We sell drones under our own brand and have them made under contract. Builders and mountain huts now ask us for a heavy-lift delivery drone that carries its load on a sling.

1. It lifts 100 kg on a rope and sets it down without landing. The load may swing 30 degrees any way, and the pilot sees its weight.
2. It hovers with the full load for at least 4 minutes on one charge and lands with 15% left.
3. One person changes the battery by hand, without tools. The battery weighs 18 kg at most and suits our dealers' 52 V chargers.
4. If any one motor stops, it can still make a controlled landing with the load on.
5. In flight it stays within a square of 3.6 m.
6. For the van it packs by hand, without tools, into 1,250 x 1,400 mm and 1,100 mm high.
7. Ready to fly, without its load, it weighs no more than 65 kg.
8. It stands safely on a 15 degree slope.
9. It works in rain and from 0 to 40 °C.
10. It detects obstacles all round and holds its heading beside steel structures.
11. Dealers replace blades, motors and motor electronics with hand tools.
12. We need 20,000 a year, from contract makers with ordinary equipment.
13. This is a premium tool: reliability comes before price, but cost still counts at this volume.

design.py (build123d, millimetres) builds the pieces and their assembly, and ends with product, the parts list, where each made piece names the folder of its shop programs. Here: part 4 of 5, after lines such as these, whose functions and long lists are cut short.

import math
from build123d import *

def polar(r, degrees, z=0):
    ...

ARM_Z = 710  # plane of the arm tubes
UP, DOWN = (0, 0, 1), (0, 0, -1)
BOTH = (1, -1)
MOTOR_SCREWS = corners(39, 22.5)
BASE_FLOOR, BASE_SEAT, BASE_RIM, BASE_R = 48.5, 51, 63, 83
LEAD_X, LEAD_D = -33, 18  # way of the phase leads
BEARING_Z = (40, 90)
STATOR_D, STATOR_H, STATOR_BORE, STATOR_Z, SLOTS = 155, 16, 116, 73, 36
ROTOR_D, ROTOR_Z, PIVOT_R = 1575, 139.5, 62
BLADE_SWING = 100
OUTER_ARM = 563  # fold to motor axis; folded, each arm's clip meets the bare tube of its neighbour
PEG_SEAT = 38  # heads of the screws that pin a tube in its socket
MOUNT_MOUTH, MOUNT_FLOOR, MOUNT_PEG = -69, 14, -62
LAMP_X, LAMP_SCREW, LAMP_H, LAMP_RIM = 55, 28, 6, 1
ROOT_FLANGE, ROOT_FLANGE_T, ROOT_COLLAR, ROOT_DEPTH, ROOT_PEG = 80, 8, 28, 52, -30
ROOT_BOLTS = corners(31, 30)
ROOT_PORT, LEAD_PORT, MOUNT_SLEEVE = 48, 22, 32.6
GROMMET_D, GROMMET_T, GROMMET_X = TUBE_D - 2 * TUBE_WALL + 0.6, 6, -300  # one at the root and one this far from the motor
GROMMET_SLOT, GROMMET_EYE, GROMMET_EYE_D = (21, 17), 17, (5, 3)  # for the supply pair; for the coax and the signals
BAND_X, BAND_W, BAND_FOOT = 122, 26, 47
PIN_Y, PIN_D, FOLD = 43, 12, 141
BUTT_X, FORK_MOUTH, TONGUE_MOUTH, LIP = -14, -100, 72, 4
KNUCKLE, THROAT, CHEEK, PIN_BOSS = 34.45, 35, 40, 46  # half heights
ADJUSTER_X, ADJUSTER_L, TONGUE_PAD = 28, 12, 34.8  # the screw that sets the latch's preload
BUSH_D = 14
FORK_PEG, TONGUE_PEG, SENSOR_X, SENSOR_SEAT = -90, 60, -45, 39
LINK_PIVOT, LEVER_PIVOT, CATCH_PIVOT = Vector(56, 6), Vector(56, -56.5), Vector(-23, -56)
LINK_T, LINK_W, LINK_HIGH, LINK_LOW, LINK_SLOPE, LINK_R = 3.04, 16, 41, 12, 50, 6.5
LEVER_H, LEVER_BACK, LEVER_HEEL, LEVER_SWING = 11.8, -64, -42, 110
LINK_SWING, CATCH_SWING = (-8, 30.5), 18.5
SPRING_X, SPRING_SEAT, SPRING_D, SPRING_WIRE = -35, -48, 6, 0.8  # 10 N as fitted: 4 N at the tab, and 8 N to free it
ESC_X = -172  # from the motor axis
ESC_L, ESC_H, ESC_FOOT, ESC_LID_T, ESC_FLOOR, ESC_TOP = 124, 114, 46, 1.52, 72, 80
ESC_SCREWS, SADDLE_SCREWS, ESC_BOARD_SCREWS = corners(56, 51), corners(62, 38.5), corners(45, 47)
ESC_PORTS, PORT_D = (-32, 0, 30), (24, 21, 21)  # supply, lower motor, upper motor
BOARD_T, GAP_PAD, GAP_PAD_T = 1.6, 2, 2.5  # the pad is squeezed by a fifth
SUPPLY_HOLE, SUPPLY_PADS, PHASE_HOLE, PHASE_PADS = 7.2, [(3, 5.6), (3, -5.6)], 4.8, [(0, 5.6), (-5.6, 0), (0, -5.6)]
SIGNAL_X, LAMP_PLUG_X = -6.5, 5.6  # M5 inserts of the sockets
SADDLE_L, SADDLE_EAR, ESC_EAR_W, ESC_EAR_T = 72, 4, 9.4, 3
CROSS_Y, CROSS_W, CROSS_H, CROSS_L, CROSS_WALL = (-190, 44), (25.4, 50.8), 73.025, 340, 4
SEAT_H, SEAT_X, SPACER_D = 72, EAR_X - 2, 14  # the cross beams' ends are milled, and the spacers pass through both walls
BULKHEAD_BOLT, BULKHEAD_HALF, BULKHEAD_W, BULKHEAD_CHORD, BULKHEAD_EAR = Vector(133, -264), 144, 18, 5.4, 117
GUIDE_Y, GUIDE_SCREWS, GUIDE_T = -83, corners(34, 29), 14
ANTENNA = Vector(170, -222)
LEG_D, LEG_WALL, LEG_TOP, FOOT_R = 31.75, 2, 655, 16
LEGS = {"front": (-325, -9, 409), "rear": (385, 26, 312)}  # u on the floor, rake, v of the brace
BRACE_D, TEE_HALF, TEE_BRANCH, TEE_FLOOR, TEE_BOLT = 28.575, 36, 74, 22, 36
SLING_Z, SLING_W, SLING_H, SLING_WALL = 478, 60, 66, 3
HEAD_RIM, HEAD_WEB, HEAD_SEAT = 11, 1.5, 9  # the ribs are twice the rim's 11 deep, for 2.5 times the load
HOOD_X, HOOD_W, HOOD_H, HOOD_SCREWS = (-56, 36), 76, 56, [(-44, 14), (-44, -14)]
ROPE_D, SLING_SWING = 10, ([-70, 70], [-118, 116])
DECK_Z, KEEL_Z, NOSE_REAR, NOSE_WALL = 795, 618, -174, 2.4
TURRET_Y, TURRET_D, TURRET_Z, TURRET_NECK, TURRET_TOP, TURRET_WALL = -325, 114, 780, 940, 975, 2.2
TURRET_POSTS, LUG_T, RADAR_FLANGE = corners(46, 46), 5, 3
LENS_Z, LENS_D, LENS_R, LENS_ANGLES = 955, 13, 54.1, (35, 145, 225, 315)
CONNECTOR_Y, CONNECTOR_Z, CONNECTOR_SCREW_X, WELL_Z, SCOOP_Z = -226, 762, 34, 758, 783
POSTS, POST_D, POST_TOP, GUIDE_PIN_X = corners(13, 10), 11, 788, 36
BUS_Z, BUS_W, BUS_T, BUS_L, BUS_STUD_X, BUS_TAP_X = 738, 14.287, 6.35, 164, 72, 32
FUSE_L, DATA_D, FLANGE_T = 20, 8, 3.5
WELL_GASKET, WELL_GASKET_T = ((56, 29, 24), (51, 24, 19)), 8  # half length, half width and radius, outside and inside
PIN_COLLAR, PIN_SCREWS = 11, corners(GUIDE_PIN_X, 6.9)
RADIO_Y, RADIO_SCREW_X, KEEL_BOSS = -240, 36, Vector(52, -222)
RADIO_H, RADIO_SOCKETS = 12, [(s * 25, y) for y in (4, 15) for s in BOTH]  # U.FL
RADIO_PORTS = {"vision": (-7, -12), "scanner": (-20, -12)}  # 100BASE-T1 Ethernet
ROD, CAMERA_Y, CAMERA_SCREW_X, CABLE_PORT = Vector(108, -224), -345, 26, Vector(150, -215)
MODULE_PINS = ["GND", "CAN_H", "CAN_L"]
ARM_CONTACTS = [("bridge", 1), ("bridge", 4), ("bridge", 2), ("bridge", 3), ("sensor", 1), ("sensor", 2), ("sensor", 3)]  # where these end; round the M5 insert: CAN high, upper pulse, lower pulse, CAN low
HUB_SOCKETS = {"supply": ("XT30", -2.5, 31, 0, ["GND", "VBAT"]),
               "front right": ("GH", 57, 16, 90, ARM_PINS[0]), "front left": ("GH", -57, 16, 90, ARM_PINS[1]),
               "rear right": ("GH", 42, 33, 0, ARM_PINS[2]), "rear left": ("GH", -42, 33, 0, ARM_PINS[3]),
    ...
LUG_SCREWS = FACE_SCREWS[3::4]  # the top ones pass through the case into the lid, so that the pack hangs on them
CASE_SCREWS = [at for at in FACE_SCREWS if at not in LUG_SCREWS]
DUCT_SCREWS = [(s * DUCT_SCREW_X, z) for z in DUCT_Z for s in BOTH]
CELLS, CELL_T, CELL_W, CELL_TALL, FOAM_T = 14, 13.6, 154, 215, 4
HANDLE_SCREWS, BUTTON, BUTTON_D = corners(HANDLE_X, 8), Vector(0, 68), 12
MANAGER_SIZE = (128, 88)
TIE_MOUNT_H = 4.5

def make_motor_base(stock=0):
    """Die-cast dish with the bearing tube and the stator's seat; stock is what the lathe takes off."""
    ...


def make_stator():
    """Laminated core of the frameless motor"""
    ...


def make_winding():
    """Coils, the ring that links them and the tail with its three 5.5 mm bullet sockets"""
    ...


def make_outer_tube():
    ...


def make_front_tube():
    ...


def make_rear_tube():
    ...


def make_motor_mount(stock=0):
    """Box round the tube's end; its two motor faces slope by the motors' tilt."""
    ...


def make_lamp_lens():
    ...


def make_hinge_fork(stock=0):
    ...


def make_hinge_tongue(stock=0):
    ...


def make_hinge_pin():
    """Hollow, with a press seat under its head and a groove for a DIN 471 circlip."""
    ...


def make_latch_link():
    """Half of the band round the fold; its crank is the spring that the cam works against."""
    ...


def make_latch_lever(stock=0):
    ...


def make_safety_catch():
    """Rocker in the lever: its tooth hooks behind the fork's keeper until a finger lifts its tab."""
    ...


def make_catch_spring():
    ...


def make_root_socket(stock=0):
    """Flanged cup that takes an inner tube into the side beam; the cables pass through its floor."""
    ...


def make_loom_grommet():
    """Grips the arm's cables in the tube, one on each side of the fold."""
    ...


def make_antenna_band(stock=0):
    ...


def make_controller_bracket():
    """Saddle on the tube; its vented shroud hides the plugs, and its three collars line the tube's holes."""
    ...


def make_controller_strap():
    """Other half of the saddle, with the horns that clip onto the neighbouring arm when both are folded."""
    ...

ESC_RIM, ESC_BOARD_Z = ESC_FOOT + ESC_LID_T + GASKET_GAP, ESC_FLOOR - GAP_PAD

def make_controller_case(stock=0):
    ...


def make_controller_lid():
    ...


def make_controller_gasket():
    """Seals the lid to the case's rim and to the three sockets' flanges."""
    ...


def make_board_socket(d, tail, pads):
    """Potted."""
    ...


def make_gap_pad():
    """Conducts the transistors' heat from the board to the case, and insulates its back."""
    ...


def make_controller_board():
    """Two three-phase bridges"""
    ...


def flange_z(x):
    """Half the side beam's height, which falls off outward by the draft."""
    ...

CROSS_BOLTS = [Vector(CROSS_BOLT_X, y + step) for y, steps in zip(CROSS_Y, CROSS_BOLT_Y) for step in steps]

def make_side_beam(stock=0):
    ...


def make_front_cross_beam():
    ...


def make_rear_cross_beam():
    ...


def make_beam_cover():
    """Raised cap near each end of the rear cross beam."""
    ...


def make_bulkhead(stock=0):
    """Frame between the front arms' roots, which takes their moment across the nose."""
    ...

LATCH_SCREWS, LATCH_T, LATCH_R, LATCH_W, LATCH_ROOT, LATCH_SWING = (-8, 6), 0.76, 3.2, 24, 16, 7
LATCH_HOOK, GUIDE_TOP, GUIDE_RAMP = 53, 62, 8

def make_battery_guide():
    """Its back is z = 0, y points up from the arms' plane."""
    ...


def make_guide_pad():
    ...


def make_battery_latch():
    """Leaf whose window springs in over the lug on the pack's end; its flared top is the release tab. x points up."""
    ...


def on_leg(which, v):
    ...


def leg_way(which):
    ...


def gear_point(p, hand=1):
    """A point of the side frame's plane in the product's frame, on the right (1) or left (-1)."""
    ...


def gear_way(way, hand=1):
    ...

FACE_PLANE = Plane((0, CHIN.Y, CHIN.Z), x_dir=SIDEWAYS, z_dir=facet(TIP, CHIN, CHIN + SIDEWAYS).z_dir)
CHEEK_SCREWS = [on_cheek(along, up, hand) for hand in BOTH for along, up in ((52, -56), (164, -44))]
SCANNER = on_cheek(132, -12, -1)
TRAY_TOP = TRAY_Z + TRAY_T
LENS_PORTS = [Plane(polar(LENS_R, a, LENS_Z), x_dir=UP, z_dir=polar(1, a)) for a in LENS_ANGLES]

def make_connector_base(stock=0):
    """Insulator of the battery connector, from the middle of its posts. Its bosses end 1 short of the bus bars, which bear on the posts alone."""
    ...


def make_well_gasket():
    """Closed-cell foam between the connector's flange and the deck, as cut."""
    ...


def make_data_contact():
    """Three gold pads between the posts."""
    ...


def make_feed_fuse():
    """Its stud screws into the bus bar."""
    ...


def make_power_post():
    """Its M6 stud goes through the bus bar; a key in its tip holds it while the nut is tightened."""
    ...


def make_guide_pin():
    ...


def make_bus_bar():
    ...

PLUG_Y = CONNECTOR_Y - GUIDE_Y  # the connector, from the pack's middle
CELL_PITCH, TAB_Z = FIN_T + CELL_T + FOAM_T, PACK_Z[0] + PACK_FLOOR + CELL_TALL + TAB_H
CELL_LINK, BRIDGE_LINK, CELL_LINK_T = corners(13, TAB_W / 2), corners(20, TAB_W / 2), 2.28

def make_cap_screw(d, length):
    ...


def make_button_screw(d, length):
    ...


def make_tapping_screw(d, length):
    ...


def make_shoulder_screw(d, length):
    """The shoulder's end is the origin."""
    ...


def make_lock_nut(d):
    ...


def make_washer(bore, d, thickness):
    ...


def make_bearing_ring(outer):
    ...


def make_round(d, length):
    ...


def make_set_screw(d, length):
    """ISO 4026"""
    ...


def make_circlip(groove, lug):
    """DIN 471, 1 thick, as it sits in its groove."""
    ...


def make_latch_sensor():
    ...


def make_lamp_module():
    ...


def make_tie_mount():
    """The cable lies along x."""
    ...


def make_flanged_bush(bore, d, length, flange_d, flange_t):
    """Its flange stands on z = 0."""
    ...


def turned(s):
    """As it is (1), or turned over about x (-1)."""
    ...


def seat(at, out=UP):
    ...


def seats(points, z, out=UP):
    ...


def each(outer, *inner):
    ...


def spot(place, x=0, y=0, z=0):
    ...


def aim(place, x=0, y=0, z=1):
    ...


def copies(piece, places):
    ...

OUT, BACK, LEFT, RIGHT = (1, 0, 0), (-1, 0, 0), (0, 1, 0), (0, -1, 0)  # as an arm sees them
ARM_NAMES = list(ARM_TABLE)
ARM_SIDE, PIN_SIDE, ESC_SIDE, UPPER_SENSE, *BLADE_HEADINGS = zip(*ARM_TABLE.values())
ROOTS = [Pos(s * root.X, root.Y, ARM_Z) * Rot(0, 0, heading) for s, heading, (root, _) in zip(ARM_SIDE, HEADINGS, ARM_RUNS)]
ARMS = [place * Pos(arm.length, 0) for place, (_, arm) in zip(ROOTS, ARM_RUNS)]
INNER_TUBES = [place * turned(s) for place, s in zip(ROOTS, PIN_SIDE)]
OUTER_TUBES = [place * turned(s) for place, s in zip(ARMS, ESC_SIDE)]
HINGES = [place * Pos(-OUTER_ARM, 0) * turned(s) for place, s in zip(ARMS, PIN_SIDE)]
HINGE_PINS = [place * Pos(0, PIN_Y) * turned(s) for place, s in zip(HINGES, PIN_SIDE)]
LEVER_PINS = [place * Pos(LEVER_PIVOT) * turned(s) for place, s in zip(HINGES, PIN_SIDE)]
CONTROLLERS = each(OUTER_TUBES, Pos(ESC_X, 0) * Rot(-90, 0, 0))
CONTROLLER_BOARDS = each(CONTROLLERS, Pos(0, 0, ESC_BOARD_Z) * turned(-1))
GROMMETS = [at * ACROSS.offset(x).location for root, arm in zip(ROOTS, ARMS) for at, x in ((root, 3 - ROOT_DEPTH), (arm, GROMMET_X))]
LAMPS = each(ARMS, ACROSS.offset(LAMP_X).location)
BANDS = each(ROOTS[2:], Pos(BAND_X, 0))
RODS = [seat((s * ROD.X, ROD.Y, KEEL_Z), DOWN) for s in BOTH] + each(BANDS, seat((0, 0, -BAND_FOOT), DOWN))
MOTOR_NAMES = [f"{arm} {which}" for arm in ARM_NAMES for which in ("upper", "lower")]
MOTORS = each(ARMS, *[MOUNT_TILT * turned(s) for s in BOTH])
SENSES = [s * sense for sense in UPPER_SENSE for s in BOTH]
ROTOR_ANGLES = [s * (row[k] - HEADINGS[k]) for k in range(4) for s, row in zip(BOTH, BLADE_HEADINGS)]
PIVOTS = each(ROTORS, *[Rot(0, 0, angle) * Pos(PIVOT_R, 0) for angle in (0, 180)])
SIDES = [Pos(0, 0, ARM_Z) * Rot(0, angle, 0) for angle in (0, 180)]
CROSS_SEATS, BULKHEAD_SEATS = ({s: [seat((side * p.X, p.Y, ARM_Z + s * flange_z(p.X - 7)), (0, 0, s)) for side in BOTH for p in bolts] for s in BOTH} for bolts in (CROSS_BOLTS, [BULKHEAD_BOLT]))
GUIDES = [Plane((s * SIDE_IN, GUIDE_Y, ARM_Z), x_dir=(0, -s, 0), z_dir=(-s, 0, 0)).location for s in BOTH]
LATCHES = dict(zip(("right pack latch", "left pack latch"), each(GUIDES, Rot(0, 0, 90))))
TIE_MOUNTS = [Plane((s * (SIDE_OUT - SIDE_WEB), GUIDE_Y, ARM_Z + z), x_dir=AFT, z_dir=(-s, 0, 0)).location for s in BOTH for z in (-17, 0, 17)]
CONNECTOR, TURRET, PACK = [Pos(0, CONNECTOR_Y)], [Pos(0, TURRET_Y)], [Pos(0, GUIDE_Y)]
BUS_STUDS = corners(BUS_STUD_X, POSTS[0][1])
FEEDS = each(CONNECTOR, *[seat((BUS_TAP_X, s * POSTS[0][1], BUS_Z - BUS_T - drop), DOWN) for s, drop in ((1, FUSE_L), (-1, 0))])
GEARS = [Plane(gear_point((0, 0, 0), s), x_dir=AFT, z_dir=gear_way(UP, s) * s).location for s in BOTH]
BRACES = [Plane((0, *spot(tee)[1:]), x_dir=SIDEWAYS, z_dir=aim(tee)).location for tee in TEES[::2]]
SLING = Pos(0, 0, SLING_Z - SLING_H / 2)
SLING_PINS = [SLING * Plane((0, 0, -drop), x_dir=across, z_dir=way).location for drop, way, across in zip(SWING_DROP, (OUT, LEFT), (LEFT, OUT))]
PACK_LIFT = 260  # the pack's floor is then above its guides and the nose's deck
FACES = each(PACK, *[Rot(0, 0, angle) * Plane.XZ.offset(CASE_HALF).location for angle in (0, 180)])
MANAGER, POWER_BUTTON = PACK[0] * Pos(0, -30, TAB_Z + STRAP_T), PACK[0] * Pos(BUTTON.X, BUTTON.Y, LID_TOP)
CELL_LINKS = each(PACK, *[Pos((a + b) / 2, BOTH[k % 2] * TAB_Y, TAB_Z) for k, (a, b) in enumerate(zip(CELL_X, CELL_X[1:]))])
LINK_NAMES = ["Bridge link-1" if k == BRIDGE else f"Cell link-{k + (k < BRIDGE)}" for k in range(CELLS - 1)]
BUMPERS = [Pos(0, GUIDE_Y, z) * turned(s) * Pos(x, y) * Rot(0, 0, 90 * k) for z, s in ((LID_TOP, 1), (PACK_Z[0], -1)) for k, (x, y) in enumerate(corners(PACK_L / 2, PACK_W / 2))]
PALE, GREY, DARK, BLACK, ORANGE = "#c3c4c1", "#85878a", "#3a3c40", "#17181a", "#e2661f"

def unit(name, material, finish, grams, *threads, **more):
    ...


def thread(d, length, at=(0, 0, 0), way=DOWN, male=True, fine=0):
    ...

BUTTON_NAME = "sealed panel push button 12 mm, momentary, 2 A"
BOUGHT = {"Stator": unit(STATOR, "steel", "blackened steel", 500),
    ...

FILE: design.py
          "Cell": unit("high-rate lithium-ion pouch cell 3.7 V 41 Ah, 500 A continuous, 1200 A for 10 s, 0.45 milliohm DC at most, to 70 degrees", "aluminium", "aluminium", 780),
          "Contact band": unit("louvred contact band for an 11 mm pin, 300 A", "beryllium copper", "tin", 0.8, flexible=True),
          "Battery handle": unit("strap handle on a spring steel core, 280 between its holes, 60 kg", "TPU", f"{GREY} plastic", 85),
          "Power button": unit(BUTTON_NAME, "stainless steel", "stainless steel", 9, thread(BUTTON_D, 12, fine=0.75)),
          "Button nut": unit("panel nut M12 x 0.75", "brass", "zinc steel", 1.5, thread(BUTTON_D, 3, male=False, fine=0.75)),
          "Battery manager": unit("battery protection module 14S 500 A, 1200 A for 10 s, with switch, fuse, balancer, thermistors, fuel gauge and CAN", "copper", "black plastic", 420)}

BODIES, JOINS, JOINTS, STOPS, SPRINGS, DRIVES = {"frame": []}, [], [], [], [], []


def one(piece, k=0):
    return f"{piece}-{k + 1}"


def some(piece, count, k=0):
    """The kth set of count copies."""
    return [one(piece, count * k + j) for j in range(count)]


def put(what, way=None, travel=40, place=Location()):
    names = [what] if isinstance(what, str) else what
    return {"put": names, "from": aim(place, *way), "travel": travel} if way else {"put": names}


def group(name, steps, *way_in):
    return [{"group": name, "steps": steps}, put(f"@{name}", *way_in)]


def members(steps):
    return [name for step in steps for name in (members(step["steps"]) if "group" in step else step["put"]) if name[0] != "@"]


def join(how, first, *others):
    JOINS.extend([other, first, how] for other in others)


def hinge(name, on, moves, place, at=(0, 0), sense=1, **more):
    """A hinge about the z of a place; its body has its name."""
    BODIES[name] = moves
    JOINTS.append({"name": name, "type": "hinge", "on": on, "moves": name, "at": spot(place, *at), "axis": aim(place, 0, 0, sense), **more})


def build_motor(k):
    """Steps that build a motor and screw it to its mount, and the copies that stay still on the arm."""
    name, at = MOTOR_NAMES[k], MOTORS[k]
    base, stator, bell, ring, shaft = (one(piece, k) for piece in ("Motor base", "Stator", "Motor bell", "Magnet ring", "Motor shaft"))
    outer, inner, screws = some("Bearing outer ring", 2, k), some("Bearing inner ring", 2, k), some("Motor screw", 4, k)
    rotor = [*group(f"{name} bell", [put(bell), put(shaft, UP, 100, at), put(ring, DOWN, 70, at)], UP, 80, at),
             put(one("Preload washer", k), DOWN, 10, at), put(one("Shaft circlip", k), DOWN, 10, at)]
    still = [put(base), *[put([outer[j], inner[j]], way, 20, at) for j, way in enumerate((DOWN, UP))], put([stator, one("Winding", k)], UP, 50, at)]
    cover = [put(one("Cooling cover", k), UP, 40, at), put(some("Cover screw", 4, k), UP, 20, at)]
    join("press", base, *outer)
    join("press", shaft, bell)
    join("glue", shaft, inner[1])  # retaining compound; the other ring floats under the wave washer
    join("snap", shaft, one("Shaft circlip", k))
    join("glue", base, stator)
    join("glue", bell, ring)
    hinge(f"{name} rotor", f"{ARM_NAMES[k // 2]} fold", [*members(rotor + cover), *inner], at, (0, 0, STATOR_Z), SENSES[k] * BOTH[k % 2])
    DRIVES.append({"joint": f"{name} rotor", "by": [stator, ring], "rated": 14, "peak": 25, "speed": 3100 * 6, "brake": False})
    return [*group(f"{name} motor", still + rotor, UP, 30, at), put(screws, UP, 100, at), *cover], [base, stator, one("Winding", k), *outer, *screws]


def build_rotor(k):
    """Steps that stack springs and blades on the two bolts in their clamp, and screw the whole rotor to its motor."""
    name, at, clamp = MOTOR_NAMES[k], MOTORS[k], one("Blade clamp", k)
    hand, springs = "Anticlockwise" if SENSES[k] > 0 else "Clockwise", some("Blade spring", 2, k)
    steps, screws = [put(clamp), put(some("Blade bolt", 2, k), UP, 50, at), put(springs, DOWN, 50, at)], some("Clamp screw", 2, k)
    BODIES[f"{name} rotor"] += members(steps) + screws
    for j, (blade, core) in enumerate(zip(some(f"{hand} blade", 2, k // 2), some(f"{hand} core", 2, k // 2))):
        joint, bushes = f"{name} blade {j + 1}", some("Blade bush", 2, 2 * k + j)
        steps += group(f"{joint} bushed", [put(core), put(blade, UP, 30, at), put(bushes[0], UP, 20, at), put(bushes[1], DOWN, 20, at)], DOWN, 50, at)
        join("overmould", core, blade)
        join("press", blade, *bushes)
        join("press", core, *bushes)
        hinge(joint, f"{name} rotor", [blade, core, *bushes], PIVOTS[2 * k + j], (0, 0, ROTOR_Z), range=[-BLADE_SWING, BLADE_SWING], holds_by=[springs[j], bushes[0]])
        STOPS.extend({"joint": joint, "at": s * BLADE_SWING, "between": [blade, clamp]} for s in BOTH)
    return [*group(f"{name} head", steps, UP, 50, at), put(screws, UP, 50, at)]


def stowed(k, inward):
    """A rotor turned across its arm, with both blades laid along it."""
    name, turn = MOTOR_NAMES[k], ((90 if inward else 270) - ROTOR_ANGLES[k]) * SENSES[k] * BOTH[k % 2] % 360
    return {f"{name} rotor": round(turn, 1), f"{name} blade 1": 90, f"{name} blade 2": -90}


def build_latch(k):
    name, at, pivot = ARM_NAMES[k], HINGES[k], LEVER_PINS[k]
    lever, catch, spring, fork, magnet = (one(piece, k) for piece in ("Latch lever", "Safety catch", "Catch spring", "Hinge fork", "Latch magnet"))
    links, bolts, sleeve = some("Latch link", 2, k), some("Link bolt", 2, k), one("Lever sleeve", k)
    handle = [*group(f"{name} rocker", [put(catch), put(magnet, LEFT, 20, at)], UP, 60, at), *group(f"{name} handle", [put(lever), put(spring, LEFT, 30, at), put(sleeve, UP, 30, at)], RIGHT, 50, at),
              put(one("Catch pin", k), UP, 60, at)]
    pinned = [put(one("Lever bolt", k), UP, 60, pivot), put(one("Lever nut", k), DOWN, 20, pivot)]
    join("glue", catch, magnet)
    join("press", lever, one("Catch pin", k))
    free = {f"{name} catch": CATCH_SWING}
    hinge(f"{name} links", f"{name} fold", [*links, sleeve, *members(pinned)], at, LINK_PIVOT, range=list(LINK_SWING), after={**free, f"{name} lever": LEVER_SWING}, holds_by=[lever, fork])
    hinge(f"{name} lever", f"{name} links", [lever, one("Catch pin", k), spring], at, LEVER_PIVOT, range=[0, LEVER_SWING], after=free, holds_by=[catch, fork])
    hinge(f"{name} catch", f"{name} lever", [catch, magnet], at, CATCH_PIVOT, range=[0, CATCH_SWING])
    SPRINGS.append({"copy": spring, "from": [f"{name} lever", spot(at, SPRING_X, LEVER_BACK)], "to": [f"{name} catch", spot(at, SPRING_X, SPRING_SEAT)]})
    return [*[put(copy, way, 30) for j, way in enumerate((DOWN, UP)) for copy in (links[j], bolts[j])], *handle, *pinned]


def controller_sockets(k):
    return [one("Supply socket", k), *some("Phase socket", 2, k)]


def build_controller(k):
    """The controller is closed on the bench, and plugged in as it goes onto its bracket."""
    at, sockets, pad = CONTROLLERS[k], controller_sockets(k), one("Gap pad", k)
    bracket, strap, lid, case, board, gasket = (one(f"Controller {piece}", k) for piece in ("bracket", "strap", "lid", "case", "board", "gasket"))
    inside = [put(case), put(pad, DOWN, 40, at), *group(f"{ARM_NAMES[k]} board", [put(board), put(sockets, DOWN, 10, at)], DOWN, 40, at),
              *[put(what, DOWN, 40, at) for what in (some("Board screw", 4, k), gasket, lid)]]
    join("clamp", one("Outer tube", k), bracket, strap)
    join("solder", board, *sockets)
    join("glue", case, pad, gasket)
    join("glue", gasket, lid)  # adhesive on both faces
    return [put(bracket, UP, 50, at), put(strap, DOWN, 50, at), put(some("Saddle screw", 4, k), DOWN, 30, at),
            *group(f"{ARM_NAMES[k]} controller", inside, UP, 45, at), put(some("Case screw", 4, k), DOWN, 20, at)]

def build_arm(k):
    name, root, at, fold = ARM_NAMES[k], ROOTS[k], ARMS[k], HINGES[k]
    socket, fork, tongue, mount, outer = (one(piece, k) for piece in ("Root socket", "Hinge fork", "Hinge tongue", "Motor mount", "Outer tube"))
    inner, pegs, bushes = one("Rear tube" if k > 1 else "Front tube", k % 2), some("Tube screw", 5, k), some("Hinge bush", 2, k)
    band = [put(one("Antenna band", k - 2), OUT, 300, root), put(one("Rod antenna", k), DOWN, 20)] if k > 1 else []
    grommets, liners = some("Loom grommet", 2, k), some("Lead bush", 2, k)
    stub = [put(inner), *band, put(grommets[0], BACK, 20, root), put(socket, BACK, 90, root), put(fork, OUT, 100, root),
            put(pegs[0], UP, 20, fold), put(pegs[1], DOWN, 20, fold), put([one("Latch sensor", k), one("Latch adjuster", k)], RIGHT, 20, fold)]
    boom = [put(outer), put(grommets[1], BACK, 300, at), *group(f"{name} tongue", [put(tongue), put(bushes[0], UP, 20, fold), put(bushes[1], DOWN, 20, fold)], BACK, 100, at), put(pegs[2], LEFT, 20, fold),
            put(mount, OUT, 100, at), put(pegs[3], UP, 20, fold), put(pegs[4], DOWN, 20, fold), put(liners[0], UP, 30), put(liners[1], DOWN, 30),
            *[put(what, OUT, 20, at) for what in (one("Lamp module", k), one("Lamp lens", k), some("Lens screw", 2, k))]]
    join("glue", inner, socket, fork, *members(band)[:1])
    join("glue", outer, tongue, mount)
    join("glue", mount, one("Lamp module", k))
    join("glue", outer, *liners)
    join("press", tongue, *bushes)
    join("press", fork, one("Hinge pin", k))
    join("press", inner, grommets[0])
    join("press", outer, grommets[1])
    join("snap", one("Hinge pin", k), one("Pin circlip", k))
    unlatched = {f"{name} catch": CATCH_SWING, f"{name} lever": LEVER_SWING, f"{name} links": LINK_SWING[1]}
    blades = {joint: angle for j in range(8) if j // 2 % 2 == k % 2 for joint, angle in stowed(j, j // 2 == k).items()}
    controller = build_controller(k)
    hinge(f"{name} fold", "frame", [*members(boom + controller), *some("Link bolt", 2, k)], fold, (0, PIN_Y), range=[0, FOLD], after={**blades, **unlatched},
          holds_by=[one("Latch lever", k), fork])
    STOPS.extend({"joint": f"{name} fold", "at": angle, "between": [tongue, fork]} for angle in (0, FOLD))
    motors = []
    for j in (2 * k, 2 * k + 1):
        steps, still = build_motor(j)
        motors += steps
        BODIES[f"{name} fold"] += still
    fixings = [step for j, s in enumerate(BOTH) for step in ({"put": some("Root bolt", 2, 2 * k + j), "path": [aim(root, 22, 0, 0), [0, 0, 200 * s]]}, put(one("Root screw", 2 * k + j), (0, 0, s), 25))]
    return [*group(f"{name} stub", stub, OUT, 70, root), *fixings,
            *group(f"{name} boom", boom, OUT, 100, at), put(one("Hinge pin", k), UP, 110), put(one("Pin circlip", k), DOWN, 10), *controller, *motors, *build_latch(k)]


def build_frame():
    steps = [put(["Front cross beam-1", "Rear cross beam-1", "Bulkhead-1"]), put(some("Frame spacer", 6), UP, 80), put("Side beam-1", OUT, 60), put("Side beam-2", BACK, 60),
             put(some("Frame bolt", 6) + some("Bulkhead screw", 2), UP, 110), put(some("Frame nut", 6) + some("Bulkhead screw", 2, 1), DOWN, 25)]
    for spacer, at in zip(some("Frame spacer", 6), 2 * CROSS_BOLTS):
        join("glue", "Front cross beam-1" if at.Y < 0 else "Rear cross beam-1", spacer)
    for k, at in enumerate(GUIDES):
        steps.append(put(some("Tie mount", 3, k), UP, 60, at))
        join("glue", one("Side beam", k), *some("Tie mount", 3, k))
    connector = [put("Connector base-1"), put([*some("Power post", 4), *some("Guide pin", 2), "Data contact-1"], UP, 50), put(some("Pin screw", 4), UP, 50), put(some("Bus bar", 2), DOWN, 25),
                 put(some("Terminal bolt", 4), UP, 30), put([*some("Post nut", 4), *some("Terminal nut", 4)], DOWN, 25), put("Feed fuse-1", DOWN, 25), put(some("Feed screw", 2), DOWN, 25)]
    join("glue", "Connector base-1", "Data contact-1", "Well gasket-1", *some("Power post", 4))  # seals them too
    return [*steps, *group("connector", connector, UP, 60), put(some("Connector screw", 2), UP, 20), put("Well gasket-1", UP, 60)]


def build_avionics():
    tray = [put("Avionics tray-1"), put(["Radio module-1", *some("Damper", 4)], UP, 100), put(some("Radio screw", 2), UP, 100)]
    return [*group("tray", tray, DOWN, 100), put(some("Tray screw", 4), RIGHT, 20),
            *[put(what, UP, 150) for what in ("Flight controller-1", some("Standoff", 4), "Hub board-1", some("Hub screw", 4), some("Turret post", 4))], put(some("Post screw", 4), DOWN, 20)]


def build_nose(gear):
    """The landing gear goes on before the cover, which hides the sockets of its cables."""
    head = [put("Turret-1"), *[put(what, UP) for what in ("Vision head-1", some("Vision screw", 2), "Turret cap-1")], put("Turret seal-1", UP, 200),
            *[put(one(piece, k), port.z_dir, 16) for k, port in enumerate(LENS_PORTS) for piece in ("Lens seal", "Fisheye lens")]]
    belly = [put("Belly cover-1"), put(["Pilot camera-1", *some("Rod antenna", 2)], DOWN, 25), put(some("Camera screw", 2) + some("Antenna nut", 2), UP, 120)]
    cover = [put("Nose cover-1"), put(["Scanner body-1", "Scanner dome-1"], SCANNER.z_dir, 20), put(some("Scanner screw", 2), -SCANNER.z_dir, 15)]
    join("glue", "Turret-1", "Turret cap-1", "Turret seal-1")
    for k in (0, 1):
        join("glue", one("Satellite antenna", k), one("Antenna cap", k))
    return [put(some("Satellite antenna", 2), UP), put(some("Antenna cap", 2), UP), put("Radar-1", UP), *group("turret", head, UP, 170), put(some("Turret screw", 4), UP, 30),
            *group("belly", belly, DOWN, 120), put(some("Keel screw", 2), DOWN), put(some("Chin screw", 2), FACE_PLANE.z_dir, 15), *gear,
            *group("cover", cover, UP, 340), put(some("Deck screw", 2), UP, 30), *[put(some("Cheek screw", 2, k), CHEEK_SCREWS[2 * k].z_dir, 15) for k in (0, 1)]]


def build_gear():
    swing = [put("Swing link-1", DOWN), put("Sling pin-1", OUT, 50), put("Sling nut-1", BACK, 20)]
    bow = [put("Shackle-1", DOWN), put("Shackle pin-1", LEFT, 50), put("Shackle nut-1", RIGHT, 20), put("Split pin-1", OUT, 20, SLING_PINS[1])]
    steps = [put("Sling beam-1"), put(some("Beam spacer", 2), UP, 70), put(some("Beam washer", 2), UP), put("Load cell-1", DOWN), put(some("Load cell bolt", 2), UP, 90),
             *swing, put("Sling hood-1", DOWN, 100), put(some("Hood screw", 2), DOWN, 70), *bow]
    hinge("sling pitch", "frame", ["Swing link-1"], SLING_PINS[0], range=SLING_SWING[0], holds_by="load")
    hinge("sling roll", "sling pitch", members(bow), SLING_PINS[1], range=SLING_SWING[1], holds_by="load")
    for k, (side, s) in enumerate(zip(("Right", "Left"), BOTH)):
        legs, feet, at = [one("Front leg", k), one("Rear leg", k)], some("Foot", 2, k), GEARS[k]
        welded = [put(one("Skid", k)), put(legs[0], BACK, 40, at), put(legs[1], OUT, 40, at), *[put(foot, -leg_way(which), 30, at) for foot, which in zip(feet, LEGS)]]
        join("weld", one("Skid", k), *legs)
        for leg, foot in zip(legs, feet):
            join("press", leg, foot)
        steps += [put(f"{side} gear head-1", (s, 0, 0)), put(some("Beam screw", 4, k), (s, 0, 0)), *group(f"{side.lower()} legs", welded, (0, 0, s), 50, at),
                  put(some("Leg cap", 2, k), (0, 0, s), 30, at), put(some("Leg bolt", 4, k), (0, 0, s), 60, at), put(some("Leg nut", 4, k), (0, 0, -s), 20, at)]
    for k, (brace, at) in enumerate(zip(("Front brace-1", "Rear brace-1"), BRACES)):
        rights, lefts = some("Right tee half", 2, k), some("Left tee half", 2, k)
        steps += [put([lefts[0], rights[1]], DOWN, 30, at), put(brace, UP, 40, at), put([rights[0], lefts[1]], UP, 30, at),
                  put(some("Brace bolt", 2, k) + some("Tee screw", 2, k), UP, 55, at), put(some("Brace nut", 2, k) + some("Tee nut", 2, k), DOWN, 20, at)]
    steps += [put("Rear radar-1", RIGHT, 40, BRACES[1]), put("Radar bolt-1", UP, 60, BRACES[1]), put("Radar nut-1", DOWN, 20, BRACES[1])]
    return [*group("gear", steps, DOWN, 110), put(some("Wing screw", 2), OUT, 25), put(some("Wing screw", 2, 1), BACK, 25)]


def build_battery():
    cells, links, straps, sockets, bands = some("Cell", CELLS), LINK_NAMES, some("Pack strap", 4), some("Power socket", 4), some("Contact band", 4)
    half, plates, stack = CELLS // 2, some("Face plate", 2), [put("Air duct-1")]
    for k, (way, row) in enumerate(((OUT, cells[half:]), (BACK, cells[half - 1::-1]))):
        pads = [*some("Cell pad", half - 1, k), one("End cushion", k)]
        layers = [copy for layer in zip(some("Cell fin", half, k), row, pads) for copy in layer]
        stack += [put(copy, way) for copy in layers[:-1]]
        for under, copy in zip(["Air duct-1", *layers], layers):
            join("glue", under, copy)
    stack += [*[put(what, UP) for what in (links + straps[:2], "Battery manager-1", straps[2:])], put(sockets, DOWN), put(bands, DOWN), put("End cushion-1", OUT), put("End cushion-2", BACK)]
    lid = [put("Battery lid-1"), put("Power button-1", UP), put("Button nut-1", DOWN)]
    faces = [{"put": [plate], "path": [[0, 0, -3], aim(at, 0, 0, 25)]} for plate, at in zip(plates, FACES)]
    faces += [put(what, UP, 25, at) for k, at in enumerate(FACES)
              for what in ([one("Pack vent", k), *["Pack key-1"][:k]], some("Face screw", len(CASE_SCREWS), k) + some("Lid screw", len(LUG_SCREWS), k) + some("Duct screw", len(DUCT_SCREWS), k))]
    steps = [put("Battery case-1"), *group("stack", stack, UP, 250), put(some("Lid pad", 2), UP), *group("pack lid", lid, UP), *group("plug", [put("Socket housing-1"), put("Data plug-1", UP)], DOWN, 45),
             put(some("Housing screw", 2), UP, 20), *faces, put("Battery handle-1", UP), put(some("Handle screw", 4), UP, 20), put(some("Plug guard", 2), RIGHT, 30),
             *[put(one("Bumper", k), (1, 1, 1), 20, at) for k, at in enumerate(BUMPERS)]]
    for k, link in enumerate(links):
        join("weld", link, cells[k], cells[k + 1])  # ultrasonic, to the tabs; every second cell is turned round
    for strap, cell in zip(straps, (cells[0], cells[-1])):
        join("weld", strap, cell)
    for plate in plates:
        join("glue", plate, "Battery case-1", "Air duct-1", *some("Cell fin", CELLS))  # heat-conducting sealant
    join("solder", "Battery manager-1", *straps)
    join("solder", straps[2], *sockets[:2])
    join("solder", straps[3], *sockets[2:])
    for socket, band in zip(sockets, bands):
        join("snap", socket, band)
    join("glue", "Battery case-1", "Battery lid-1", *cells, *some("Bumper", 4, 1))
    join("glue", "Battery lid-1", *some("Bumper", 4), *some("Plug guard", 2))
    join("glue", "Socket housing-1", "Data plug-1")
    join("glue", "Battery manager-1", "Lid pad-1")
    join("glue", straps[2], "Lid pad-2")
    BODIES["battery"] = members(steps)
    JOINTS.append({"name": "battery", "type": "slide", "on": "frame", "moves": "battery", "at": [0, GUIDE_Y, ARM_Z], "axis": list(UP), "range": [0, PACK_LIFT], "comes_out": True,
                   "after": {"right pack latch": LATCH_SWING}, "holds_by": "hand"})  # once unlatched, it hangs on its handle
    STOPS.append({"joint": "battery", "at": 0, "between": ["Battery case-1", "Battery guide-1"]})
    bay = [put(what, UP, 30, at) for k, at in enumerate(GUIDES) for what in (one("Battery guide", k), some("Guide screw", 4, k), one("Battery latch", k), some("Leaf screw", 2, k))]
    for k in (0, 1):
        join("glue", one("Battery guide", k), *some("Guide pad", 2, k))
    join("glue", "Rear cross beam-1", *some("Beam cover", 2))
    return [*bay, put(some("Guide pad", 4) + some("Beam cover", 2), UP), *group("pack", steps, UP, 300)]


# ---- Wiring

FREE = "free length"
# Free lengths of each harness, run by run; right and left are alike. Those that cross a fold have 95 of slack in the tube
CUT_LIST = {"front supply": (48, 48, 59, 665, 125), "rear supply": (48, 48, 205, 150, 785, 125), "front signals": (55, 160, 275, 665, 115), "rear signals": (34, 310, 155, 395, 785, 115),
            **{f"{end} {name}": (length,) for end in LEGS for name, length in (("upper phases", 165), ("lower phases", 205), ("lamp", 205))},
            "front antenna": (105,), "rear antenna": (340, 330), "satellite antenna": (240,), "hub feed": (55, 32, 43), "flight": (85,), "pulses": (85,), "radio": (100,), "radar": (110,),
            "vision": (270, 45, 85), "camera": (65, 155), "scanner": (90, 45, 170), "battery": (125,), "load cell": (80, 105, 230, 360), "rear radar": (60, 115, 200, 380, 360),
            "cell taps, left": (85, 70, 65, 65, 70, 95), "cell taps, right": (115, 95, 70, 65, 65, 70, 85), "power switch": (115,), "pack data": (100,)}
WIRE_COLOURS = {"GND": "black", "+": "red", "CAN_H": "yellow", "CAN_L": "green", "VIDEO_P": "orange", "VIDEO_N": "brown", "": "white"}


def colour(net):
    return next(name for key, name in WIRE_COLOURS.items() if key in net)


def route(place, *points):
    return [spot(place, *p) for p in points]


def sided(s, *points):
    return [[s * x, y, z] for x, y, z in points]


def lead(on, place, at, out, row=LEFT, **more):
    """The end of the wires that a bought unit comes with."""
    return {"on": on, "by": "lead", "at": spot(place, *at), "out": aim(place, *out), "row": aim(place, *row), **more}


def hub_plug(name):
    return {"board": "Hub board-1", "ref": f"J{list(HUB_SOCKETS).index(name) + 1}", "keyed": "a labelled sleeve"}


def tie(on, at, along):
    return {"tie": on, "at": list(at), "along": list(along)}


def tape(on, at, along):
    return {"by": "tape", "on": on, "at": list(at), "along": list(along)}


def cut_to_length(harness):
    """Writes the cut list's lengths into the runs, in their order."""
    lengths = iter(CUT_LIST[harness["name"].lower().replace("right ", "").replace("left ", "")])
    for run in harness["runs"]:
        via = run["via"] if isinstance(run, dict) else run
        via[:] = [next(lengths) if item == FREE else item for item in via]
    return harness


def arm_harnesses(k):
    name, s, rear, root, fold, tube = ARM_NAMES[k].capitalize(), ARM_SIDE[k], k // 2, ROOTS[k], HINGES[k], OUTER_TUBES[k]
    after, sockets, plate, mouth = one("Saddle screw", 4 * k), controller_sockets(k), CONTROLLER_BOARDS[k], ESC_BOARD_Z - ESC_FOOT
    bullets = lambda j, names, pads, **more: lead(sockets[j], plate, (ESC_PORTS[j] + sum(x for x, _ in pads) / len(pads), 0, mouth), UP, by="bullet", keyed="the wires' colours",
                                                  pins={pole: spot(plate, ESC_PORTS[j] + x, y, mouth) for pole, (x, y) in zip(names, pads)}, **more)
    grips = lambda eye: {key: {"by": one("Loom grommet", 2 * k + j), "at": spot(GROMMETS[2 * k + j], 0, eye, GROMMET_T / 2), "along": aim(root, *OUT)} for j, key in enumerate(("root", "boom"))}
    supply_x, *phase_x = (ESC_X + x for x in ESC_PORTS)
    stud_z = BUS_Z if rear else BUS_Z - BUS_T
    rings = {pole: {"on": one("Bus bar", j), "by": "ring M6", "at": [s * BUS_STUD_X, CONNECTOR_Y + BOTH[j] * POSTS[0][1], stud_z], "out": [s, 0, 0], "row": UP if rear else DOWN} for j, pole in enumerate(("plus", "minus"))}
    channel = [*sided(s, (168, -217, 730), (200, -192, 716), (204, -140, 710)), "channel", FREE, *sided(s, (203, -10, 712), (192, 25, 710))] if rear else []
    in_channel = lambda j, d: {"channel": tie(one("Tie mount", 3 * (k % 2) + j), spot(TIE_MOUNTS[3 * (k % 2) + j], 0, 0, TIE_MOUNT_H + d / 2), LEFT)} if rear else {}
    yield {"name": f"{name} supply", "after": after, "ends": {**rings, "bridge": bullets(0, ("plus", "minus"), SUPPLY_PADS, amps=150, mm2=25)},
           "holds": {"pair": {"at": [s * 128, CONNECTOR_Y, 736 if rear else 724], "along": [s, 0, -0.2]}, **in_channel(1, 18), **grips(0)},
           "runs": [["plus", FREE, "pair"], ["minus", FREE, "pair"],
                    ["pair", FREE, *channel, "root"], {"via": ["root", FREE, spot(fold, BUTT_X), "boom"], "cover": "braid"},
                    ["boom", FREE, *route(tube, (supply_x - 40, -4, 0), (supply_x - 6, 8, 0)), "bridge"]],
           "wires": [["VBAT", "plus.1", "bridge.plus", "25 mm2 red silicone", 105], ["GND", "minus.1", "bridge.minus", "25 mm2 black silicone", 105]]}

    nets, shared, last = HUB_SOCKETS[ARM_NAMES[k]][4], ["hub", FREE, "post"], ["post", FREE, *sided(s, (72, -268, 730), (105, -250, 708), (135, -232, 702))]
    if rear:
        shared += [FREE, *sided(s, (66, -264, 716), (100, -238, 700), (165, -213, 690), (203, -185, 692)), "channel"]
        last = ["channel", FREE, *sided(s, (203, -28, 694), (190, 28, 702))]
    yield {"name": f"{name} signals", "after": after,
           "ends": {"hub": {**hub_plug(ARM_NAMES[k]), "fitted_in_place": True}, "bridge": lead(sockets[0], plate, (ESC_PORTS[0] + SIGNAL_X, 0, mouth), UP, by="M5 4", fitted_in_place=True),
                    "sensor": lead(one("Latch sensor", k), fold, (SENSOR_X, 10 - SENSOR_SEAT, 0), LEFT, UP)},
           "holds": {"post": tie(one("Turret post", k % 2), spot(TURRET[0], s * 52.1, 46, 724 - 12 * rear), UP), **in_channel(0, 3), **grips(-GROMMET_EYE)},
           "runs": [{"via": shared, "cover": "twisted"}, {"via": [*last, "root"], "cover": "twisted"}, ["root", FREE, spot(fold, -70, -20), "sensor"],
                    {"via": ["root", FREE, spot(fold, BUTT_X, 0, -GROMMET_EYE * PIN_SIDE[k]), "boom"], "cover": "braid"},
                    {"via": ["boom", FREE, spot(tube, supply_x - 24, 16, -8 * ESC_SIDE[k]), "bridge"], "cover": "twisted"}],
           "wires": [[net, f"hub.{j + 1}", f"{end}.{contact}", f"AWG26 {colour(net)} flex", 0.05] for j, (net, (end, contact)) in enumerate(zip(nets, ARM_CONTACTS))]}

    for j, x in enumerate(reversed(phase_x)):
        motor, up = MOTORS[2 * k + j], BOTH[j] * ESC_SIDE[k]
        tail = lead(one("Winding", 2 * k + j), motor, (LEAD_X, 0, STATOR_Z - 9), DOWN, by="bullet", amps=100, mm2=10, keyed="the wires' colours",
                    pins={phase: spot(motor, *(polar(4.4, 120 * n + 60, STATOR_Z - 9) + Vector(LEAD_X, 0))) for n, phase in enumerate("UVW")})
        points = route(tube, (LEAD_X - 3, 0, up * 30), (-70, -6, up * 9), (x + 34, -10 - 6 * j, up * 8), (x + 7, 8, up * 2))
        yield {"name": f"{MOTOR_NAMES[2 * k + j].capitalize()} phases", "after": after, "ends": {"motor": tail, "bridge": bullets(2 - j, "UVW", PHASE_PADS, amps=100, mm2=10)},
               "runs": [["motor", FREE, *points, "bridge"]],
               "wires": [[f"{('UPPER', 'LOWER')[j]}_{phase}", f"motor.{phase}", f"bridge.{phase}", f"10 mm2 {shade} silicone", 72] for phase, shade in zip("UVW", ("yellow", "blue", "orange"))]}

    x = phase_x[1]
    yield {"name": f"{name} lamp", "after": after, "ends": {"lamp": lead(one("Lamp module", k), LAMPS[k], (0, 0, 0), DOWN), "bridge": lead(sockets[2], plate, (ESC_PORTS[2] + LAMP_PLUG_X, 0, mouth), UP, by="M5 2", fitted_in_place=True)},
           "runs": [["lamp", FREE, *route(tube, (20, 5, 0), (LEAD_X, 20, 0), (x + 25, 19, 0)), "bridge"]],
           "wires": [[net, f"lamp.{j + 1}", f"bridge.{j + 1}", f"AWG26 {colour(net)}", 0.2] for j, net in enumerate(("+12V", "GND"))]}

    x, y = RADIO_SOCKETS[k]
    points = ([*route(root, (BAND_X - 15, 0, -15), (-20, 0, GROMMET_EYE), (-ROOT_DEPTH - 4, 0, GROMMET_EYE)), *sided(s, (188, 28, 724), (203, -28, 726)), "channel", FREE, *sided(s, (214, -150, 724), (212, -190, 690), (172, -211, 682), (100, -228, 668))] if rear
              else sided(s, (100, -228, 648), (70, -243, 658)))
    yield {"name": f"{name} antenna", "after": after if rear else "@belly",
           "ends": {"rod": lead(one("Rod antenna", k), RODS[k], (0, 0, -12), DOWN),
                    "radio": {"on": "Radio module-1", "by": "U.FL", "at": [x, RADIO_Y + y, TRAY_TOP + RADIO_H + 1.2], "out": list(UP), "exit": [s, 0, 0], "keyed": "a labelled sleeve"}},
           "holds": in_channel(2, 1.5), "runs": [["rod", FREE, *points, "radio"]], "cables": [{"kind": "coax", "d": 1.4, "from": "rod", "to": "radio"}]}


def module_harness(name, after, end, amps, *run, holds=None, cover="twisted", link=()):
    """One wire from each pin of a hub socket; link is a breakout, its direction, and the way of an Ethernet pair from there to the perception computer."""
    kind, *_, nets = HUB_SOCKETS[name]
    harness = {"name": name.capitalize(), "after": after, "ends": {"unit": end, "hub": hub_plug(name)}, "holds": holds or {}, "runs": [{"via": ["unit", *run, "hub"], "cover": cover}],
               "wires": [[net, f"unit.{j + 1}", f"hub.{j + 1}", f"AWG{24 if kind == 'PH' else 26} {colour(net)}", amps if j < 2 else 0.05] for j, net in enumerate(nets)]}
    if link:
        harness["ends"]["port"] = lead("Radio module-1", Pos(0, RADIO_Y, TRAY_TOP), (*RADIO_PORTS[name], RADIO_H), UP, OUT, by="JST GH 2", keyed="a labelled sleeve")
        harness["holds"]["fork"] = {"at": link[0], "along": list(link[1])}
        harness["runs"] = [{"via": via, "cover": cover} for via in (["unit", *run, "fork"], ["fork", FREE, "hub"], ["fork", FREE, *link[2:], "port"])]
        harness["wires"] += [[net, f"unit.{len(nets) + j + 1}", f"port.{j + 1}", f"AWG26 {shade}", 0.05] for j, (net, shade) in enumerate((("ETH_P", "blue"), ("ETH_N", "white")))]
    return harness


def nose_harnesses():
    turret = TURRET[0]
    rings = {pole: {"on": on, "by": "ring M4", "at": spot(at), "out": BACK if pole == "plus" else RIGHT, "row": DOWN} for pole, on, at in zip(("plus", "minus"), ("Feed fuse-1", "Bus bar-2"), FEEDS)}
    yield {"name": "Hub feed", "after": "Hub screw-1", "ends": {**rings, "hub": hub_plug("supply")}, "holds": {"pair": {"at": [12, -262, 716], "along": list(RIGHT)}},
           "runs": [["plus", FREE, "pair"], ["minus", FREE, "pair"], ["pair", FREE, "hub"]], "wires": [["VBAT", "plus.1", "hub.2", "1 mm2 red silicone", 2], ["GND", "minus.1", "hub.1", "1 mm2 black silicone", 2]]}
    yield module_harness("flight", "Flight controller-1", {"board": "Flight controller-1", "ref": "J1"}, 0.4, FREE, *route(turret, (0, -45, 670), (0, -60, 684), (0, -47, 702)))
    yield module_harness("pulses", "Flight controller-1", {"board": "Flight controller-1", "ref": "J4"}, 0.05, FREE, *route(turret, (34, -45, 670), (30, -58, 684), (34, -47, 700)))
    yield module_harness("battery", "Hub screw-1", lead("Data contact-1", CONNECTOR[0], (0, 0, CONNECTOR_Z - 7), DOWN, OUT), 0.05, FREE, [0, -240, 742], [-8, -254, 732], [-24, -296, 716])
    yield module_harness("radio", "Hub screw-1", lead("Radio module-1", Pos(0, RADIO_Y, TRAY_TOP), (8, -4, RADIO_H), UP, OUT), 0.5, FREE, [12, -254, 694], [15, -280, 705])
    yield module_harness("radar", "Radar-1", lead("Radar-1", turret, (-20, -20, TURRET_Z - RADAR_FLANGE - 14), DOWN, OUT), 0.75, FREE)
    yield module_harness("vision", "@turret", lead("Vision head-1", turret, (0, 15, LENS_Z), LEFT, OUT), 0.2, FREE, *route(turret, (0, 42, LENS_Z), (0, 50, TURRET_NECK), (0, 54, 850), (0, 54, 778), (-8, 44, 752)),
                         link=[[-12, -284, 730], DOWN, [-10, -266, 702], [-8, -253, 685]])
    yield module_harness("camera", "@belly", lead("Pilot camera-1", Pos(0, CAMERA_Y, KEEL_Z), (0, 0, 0), UP), 0.65, FREE, [14, CAMERA_Y, 631], "keel", FREE,
                         [74, CAMERA_Y, 650], [66, CAMERA_Y, 698], [40, -352, 708], holds={"keel": tape("Belly cover-1", (50, CAMERA_Y, KEEL_Z + NOSE_WALL + 2), OUT)})
    yield module_harness("scanner", "Chin screw-1", lead("Scanner body-1", SCANNER.location, (0, 0, 0), DOWN), 0.3, FREE, [-110, -335, 712],
                         link=[[-70, -350, 716], OUT, [-38, -338, 711], [-34, -285, 706], [-22, -251, 690]])
    for k, s in enumerate(BOTH):
        stem = Pos(s * ANTENNA.X, ANTENNA.Y, 766)
        yield {"name": f"{('Right', 'Left')[k]} satellite antenna", "after": "Satellite antenna-1",
               "ends": {"antenna": lead(one("Satellite antenna", k), stem, (-s * 7, 0, 0), (-s, 0, 0)), "receiver": {"board": "Flight controller-1", "ref": f"J{2 + k}", "exit": [s, 0, 0], "after": "Flight controller-1", "keyed": "a labelled sleeve"}},
               "runs": [["antenna", FREE, *sided(s, (125, -238, 762), (100, -272, 754), (86, -294, 700), (64, -306, 660), (46, -300, 657)), "receiver"]], "cables": [{"kind": "coax", "d": 1.4, "from": "antenna", "to": "receiver"}]}


def gear_harnesses():
    """Tied along the landing gear, and up through the belly's ports."""
    rib_tie = lambda s: tie(f"{'Right' if s > 0 else 'Left'} gear head-1", gear_point((-126, 590, -HEAD_RIM - 2), s), gear_way(LEFT, s))
    into_nose = lambda s: sided(s, (205, -185, 610), (CABLE_PORT.X + 12, CABLE_PORT.Y, 615), (CABLE_PORT.X, CABLE_PORT.Y, 645), (115, -240, 680), (40, -262, 700), (30, -282, 704))
    under_beam = SLING_Z - SLING_H / 2 - 2
    yield module_harness("load cell", "Wing screw-3", lead("Load cell-1", SLING, (-26, 0, -8), BACK), 0.1, FREE, spot(SLING, HOOD_X[0], 0, -7), "inner", FREE, "outer", FREE, [-232, -40, 455], [-228, -110, 530], "rib", FREE, *into_nose(-1),
                         holds={**{key: tape("Sling beam-1", (x, 0, under_beam), BACK) for key, x in (("inner", -100), ("outer", -200))}, "rib": rib_tie(-1)}, cover="braid")
    on_rear_leg = gear_point(on_leg("rear", 430) + Vector(0, 0, -LEG_D / 2 - 2))
    yield module_harness("rear radar", "Wing screw-3", lead("Rear radar-1", BRACES[1], (27, -24, 0), OUT), 0.2, FREE, "inner", FREE, "outer", FREE, *route(BRACES[1], (225, -10, -24), (250, 30, -20)), "leg", FREE, list(gear_point((20, 545, -24))), list(gear_point((-90, 550, -16))),
                         "rib", FREE, *into_nose(1),
                         holds={**{key: tie("Rear brace-1", spot(BRACES[1], x, -BRACE_D / 2 - 2), OUT) for key, x in (("inner", 80), ("outer", 190))},
                                "leg": tie("Rear leg-1", on_rear_leg, gear_way(leg_way("rear"))), "rib": rib_tie(1)}, cover="braid")


def pack_harnesses():
    """Inside the battery: a sense wire from each cell link, the data plug's lead and the button's pair."""
    half_l, half_w, socket_z = MANAGER_SIZE[0] / 2, MANAGER_SIZE[1] / 2, 9
    covered = lambda k: abs(spot(CELL_LINKS[k])[0]) < half_l  # lies under the manager, and is soldered before that goes on
    for side, s, links in (("Left", -1, range(CELLS // 2 - 1)), ("Right", 1, range(CELLS // 2 - 1, CELLS - 1))):
        plug = {"on": "Battery manager-1", "by": f"JST PH {len(links)}", "at": spot(MANAGER, s * half_l, 30, socket_z), "out": [s, 0, 0], "row": LEFT}
        taps = {f"link{k + 1}": {"on": LINK_NAMES[k], "by": "solder", "at": spot(CELL_LINKS[k], 0, -BOTH[k % 2] * CELL_LINK[0][1], CELL_LINK_T / 2), "out": [0, -BOTH[k % 2], 0], "after": LINK_NAMES[k]} if covered(k)
                else {"on": LINK_NAMES[k], "by": "solder", "at": spot(CELL_LINKS[k], s * 6, 0, CELL_LINK_T), "out": UP} for k in links}
        turn_back = lambda k: route(PACK[0], (s * (half_l + 16), BOTH[k % 2] * 5, TAB_Z + 6), (s * half_l, BOTH[k % 2] * 7, TAB_Z - 3)) if covered(k) else []
        yield {"name": f"Cell taps, {side.lower()}", "after": "Battery manager-1", "ends": {"manager": plug, **taps},
               "runs": [["manager", FREE, *turn_back(k), tap] for k, tap in zip(links, taps)],
               "wires": [[f"CELL{k + 1}", f"manager.{j + 1}", f"link{k + 1}.1", "AWG26 white silicone", 0.2] for j, k in enumerate(links)]}
    yield {"name": "Pack data", "after": "@stack",
           "ends": {"pins": lead("Data plug-1", CONNECTOR[0], (0, 0, CONNECTOR_Z + 11), UP, OUT), "manager": lead("Battery manager-1", MANAGER, (0, -half_w, socket_z + 2), RIGHT, OUT, by="JST PH 3")},
           "runs": [["pins", FREE, *route(PACK[0], (0, PLUG_Y + 16, 790), (14, PLUG_Y + 36, 795)), "manager"]],
           "wires": [[net, f"pins.{j + 1}", f"manager.{j + 1}", f"AWG26 {colour(net)} silicone", 0.05] for j, net in enumerate(MODULE_PINS)]}
    yield {"name": "Power switch", "after": "@stack",
           "ends": {"button": {"on": "Power button-1", "by": "solder", "at": spot(POWER_BUTTON, 0, -1.1, -21), "out": RIGHT, "row": OUT, "pitch": 5},
                    "manager": {"on": "Battery manager-1", "by": "JST PH 2", "at": spot(MANAGER, 0, half_w, socket_z), "out": LEFT, "row": OUT}},
           "runs": [["button", FREE, *route(PACK[0], (12, 52, 797), (44, 41, 798), (12, 28, 796)), "manager"]],
           "wires": [[net, f"button.{j + 1}", f"manager.{j + 1}", f"AWG26 {shade} silicone", 0.01] for j, (net, shade) in enumerate((("WAKE", "white"), ("WAKE_RETURN", "black")))]}


if __name__ == "__main__":
    nut5, nut6, small_screw, big_screw = make_lock_nut(5), make_lock_nut(6), make_tapping_screw(2.9, 9.5), make_tapping_screw(3.9, 13)
    assembly = Compound(children=[
        *copies(make_side_beam(), SIDES),  # Side beam
        Pos(0, CROSS_Y[0], ARM_Z) * make_front_cross_beam(),  # Front cross beam-1
        Pos(0, CROSS_Y[1], ARM_Z) * make_rear_cross_beam(),  # Rear cross beam-1

        Pos(0, BULKHEAD_BOLT.Y, ARM_Z) * Rot(90, 0, 0) * make_bulkhead(),  # Bulkhead-1
        *copies(make_washer(8.2, SPACER_D - 0.05, SEAT_H), [Pos(s * p.X, p.Y, ARM_Z - SEAT_H / 2) for s in BOTH for p in CROSS_BOLTS]),  # Frame spacer
        *copies(make_cap_screw(8, 100), CROSS_SEATS[1]),  # Frame bolt
        *copies(make_lock_nut(8), CROSS_SEATS[-1]),  # Frame nut
        *copies(make_button_screw(8, 20), BULKHEAD_SEATS[1] + BULKHEAD_SEATS[-1]),  # Bulkhead screw
        *copies(make_tie_mount(), TIE_MOUNTS),  # Tie mount
        *copies(make_battery_guide(), GUIDES),  # Battery guide
        *copies(make_guide_pad(), each(GUIDES, *[Pos(s * 26, GUIDE_TOP, -2) * Rot(-90, 0, 0) for s in BOTH])),  # Guide pad
        *copies(make_beam_cover(), [Pos(s * (SEAT_X - 22), CROSS_Y[1], ARM_Z + CROSS_H / 2) for s in BOTH]),  # Beam cover
        *copies(make_cap_screw(5, 12), each(GUIDES, *seats(GUIDE_SCREWS, 4))),  # Guide screw
        *copies(make_battery_latch(), LATCHES.values()),  # Battery latch
        *copies(small_screw, each(GUIDES, *[Pos(0, y, GUIDE_T + LATCH_T) for y in LATCH_SCREWS])),  # Leaf screw
        *copies(make_connector_base(), CONNECTOR),  # Connector base
        *copies(make_button_screw(4, 8), [Pos(s * CONNECTOR_SCREW_X, CROSS_Y[0], ARM_Z + CROSS_H / 2 + FLANGE_T) for s in BOTH]),  # Connector screw
        *copies(make_power_post(), each(CONNECTOR, *seats(POSTS, 0))),  # Power post
        *copies(make_guide_pin(), each(CONNECTOR, *[Pos(s * GUIDE_PIN_X, 0, CONNECTOR_Z) for s in BOTH])),  # Guide pin
        *copies(make_tapping_screw(2.2, 6.5), each(CONNECTOR, *seats(PIN_SCREWS, CONNECTOR_Z))),  # Pin screw
        Pos(0, CONNECTOR_Y, CONNECTOR_Z) * make_data_contact(),  # Data contact-1
        Pos(0, CONNECTOR_Y, (ARM_Z + CROSS_H / 2 + FLANGE_T + WELL_Z - NOSE_WALL - WELL_GASKET_T) / 2) * make_well_gasket(),  # Well gasket-1
        *copies(make_bus_bar(), each(CONNECTOR, *[Pos(0, s * POSTS[0][1], BUS_Z - BUS_T / 2) for s in BOTH])),  # Bus bar
        *copies(nut6, each(CONNECTOR, *seats(POSTS, BUS_Z - BUS_T, DOWN))),  # Post nut
        *copies(make_button_screw(6, 20), each(CONNECTOR, *seats(BUS_STUDS, BUS_Z))),  # Terminal bolt
        *copies(nut6, each(CONNECTOR, *seats(BUS_STUDS, BUS_Z - BUS_T, DOWN))),  # Terminal nut
        FEEDS[0] * Pos(0, 0, -FUSE_L) * make_feed_fuse(),  # Feed fuse-1
        *copies(make_button_screw(4, 6), FEEDS),  # Feed screw
        *copies(make_root_socket(), ROOTS),  # Root socket
        *copies(make_cap_screw(6, 16), each(ROOTS, *[seat((ROOT_FLANGE_T, y, z), OUT) for y, z in ROOT_BOLTS])),  # Root bolt
        *copies(make_button_screw(6, 14), [at * turned(s) * Pos(ROOT_PEG, 0, flange_z(abs(spot(at, ROOT_PEG)[0]) - 5)) for at in ROOTS for s in BOTH]),  # Root screw
        *copies(make_loom_grommet(), GROMMETS),  # Loom grommet
        *copies(make_front_tube(), INNER_TUBES[:2]),  # Front tube
        *copies(make_rear_tube(), INNER_TUBES[2:]),  # Rear tube
        *copies(make_antenna_band(), BANDS),  # Antenna band
        *copies(make_hinge_fork(), HINGES),  # Hinge fork
        *copies(make_hinge_tongue(), HINGES),  # Hinge tongue
        *copies(make_button_screw(5, 10), each(HINGES, *[turned(s) * Pos(FORK_PEG, 0, PEG_SEAT) for s in BOTH], seat((TONGUE_PEG, PEG_SEAT, 0), LEFT), *[turned(s) * Pos(OUTER_ARM + MOUNT_PEG, 0, PEG_SEAT) for s in BOTH])),  # Tube screw
        *copies(make_flanged_bush(PIN_D + 0.04, BUSH_D + 0.04, 11, 20, 1), each(HINGES, *[Pos(0, PIN_Y, s * KNUCKLE) * turned(s) for s in BOTH])),  # Hinge bush
        *copies(make_hinge_pin(), HINGE_PINS),  # Hinge pin
        *copies(make_circlip(11.5, 3.3), each(HINGE_PINS, Pos(0, 0, -PIN_BOSS - 1.1))),  # Pin circlip
        *copies(make_latch_link(), [at * Pos(LINK_PIVOT) * Rot(0, 0, -90) * turned(-s * side) for at, side in zip(HINGES, PIN_SIDE) for s in BOTH]),  # Latch link
        *copies(make_shoulder_screw(6, 4), [at * Pos(LINK_PIVOT) * turned(-s * side) * Pos(0, 0, LINK_HIGH - 0.1) for at, side in zip(HINGES, PIN_SIDE) for s in BOTH]),  # Link bolt
        *copies(make_latch_lever(), HINGES),  # Latch lever
        *copies(make_washer(5.1, 7.97, 2 * LINK_LOW), each(LEVER_PINS, Pos(0, 0, -LINK_LOW))),  # Lever sleeve
        *copies(make_cap_screw(5, 40), each(LEVER_PINS, Pos(0, 0, LINK_LOW + LINK_T))),  # Lever bolt
        *copies(nut5, each(LEVER_PINS, seat((0, 0, -LINK_LOW - LINK_T), DOWN))),  # Lever nut
        *copies(make_safety_catch(), HINGES),  # Safety catch
        *copies(make_washer(1.8, 3.04, 24), each(HINGES, Pos(CATCH_PIVOT.X, CATCH_PIVOT.Y, -12))),  # Catch pin
        *copies(make_catch_spring(), each(HINGES, seat((SPRING_X, LEVER_BACK, 0), LEFT))),  # Catch spring
        *copies(make_round(6, 3), each(HINGES, seat((SENSOR_X, -50.5, 0), LEFT))),  # Latch magnet
        *copies(make_latch_sensor(), each(HINGES, seat((SENSOR_X, -SENSOR_SEAT, 0), RIGHT))),  # Latch sensor
        *copies(make_set_screw(10, ADJUSTER_L), each(HINGES, seat((ADJUSTER_X, -TONGUE_PAD - ADJUSTER_L, 0), RIGHT))),  # Latch adjuster
        *copies(make_outer_tube(), OUTER_TUBES),  # Outer tube
        *copies(make_motor_mount(), ARMS),  # Motor mount
        *copies(make_flanged_bush(19, LEAD_PORT - 0.1, 8, 25, 1), each(ARMS, *[turned(s) * Pos(LEAD_X, 0, MOUNT_SLEEVE) for s in BOTH])),  # Lead bush
        *copies(make_lamp_module(), LAMPS),  # Lamp module
        *copies(make_lamp_lens(), LAMPS),  # Lamp lens
        *copies(make_button_screw(3, 10), each(LAMPS, *[Pos(0, s * LAMP_SCREW, LAMP_H) for s in BOTH])),  # Lens screw
        *copies(make_controller_bracket(), CONTROLLERS),  # Controller bracket
        *copies(make_controller_strap(), CONTROLLERS),  # Controller strap
        *copies(big_screw, each(CONTROLLERS, *seats(SADDLE_SCREWS, -SADDLE_EAR, DOWN))),  # Saddle screw
        *copies(make_controller_lid(), each(CONTROLLERS, Pos(0, 0, ESC_FOOT))),  # Controller lid
        *copies(make_controller_gasket(), each(CONTROLLERS, Pos(0, 0, ESC_FOOT + ESC_LID_T))),  # Controller gasket
        *copies(make_controller_case(), CONTROLLERS),  # Controller case
        *copies(make_cap_screw(4, 12), each(CONTROLLERS, *seats(ESC_SCREWS, ESC_FOOT - 3, DOWN))),  # Case screw
        *copies(make_gap_pad(), each(CONTROLLERS, Pos(0, 0, ESC_BOARD_Z))),  # Gap pad
        *copies(make_controller_board(), CONTROLLER_BOARDS),  # Controller board
        *copies(make_board_socket(PORT_D[0], SUPPLY_HOLE, SUPPLY_PADS), each(CONTROLLER_BOARDS, Pos(ESC_PORTS[0], 0))),  # Supply socket
        *copies(make_board_socket(PORT_D[1], PHASE_HOLE, PHASE_PADS), each(CONTROLLER_BOARDS, *[Pos(x, 0) for x in ESC_PORTS[1:]])),  # Phase socket
        *copies(make_cap_screw(3, 6), each(CONTROLLER_BOARDS, *seats(ESC_BOARD_SCREWS, BOARD_T))),  # Board screw
        *copies(make_motor_base(), MOTORS),  # Motor base
        *copies(make_cap_screw(6, 16), each(MOTORS, *seats(MOTOR_SCREWS, BASE_SEAT))),  # Motor screw
        *copies(make_stator(), MOTORS),  # Stator
        *copies(make_winding(), MOTORS),  # Winding
        *copies(make_bearing_ring(True), each(MOTORS, *[Pos(0, 0, z) for z in BEARING_Z])),  # Bearing outer ring
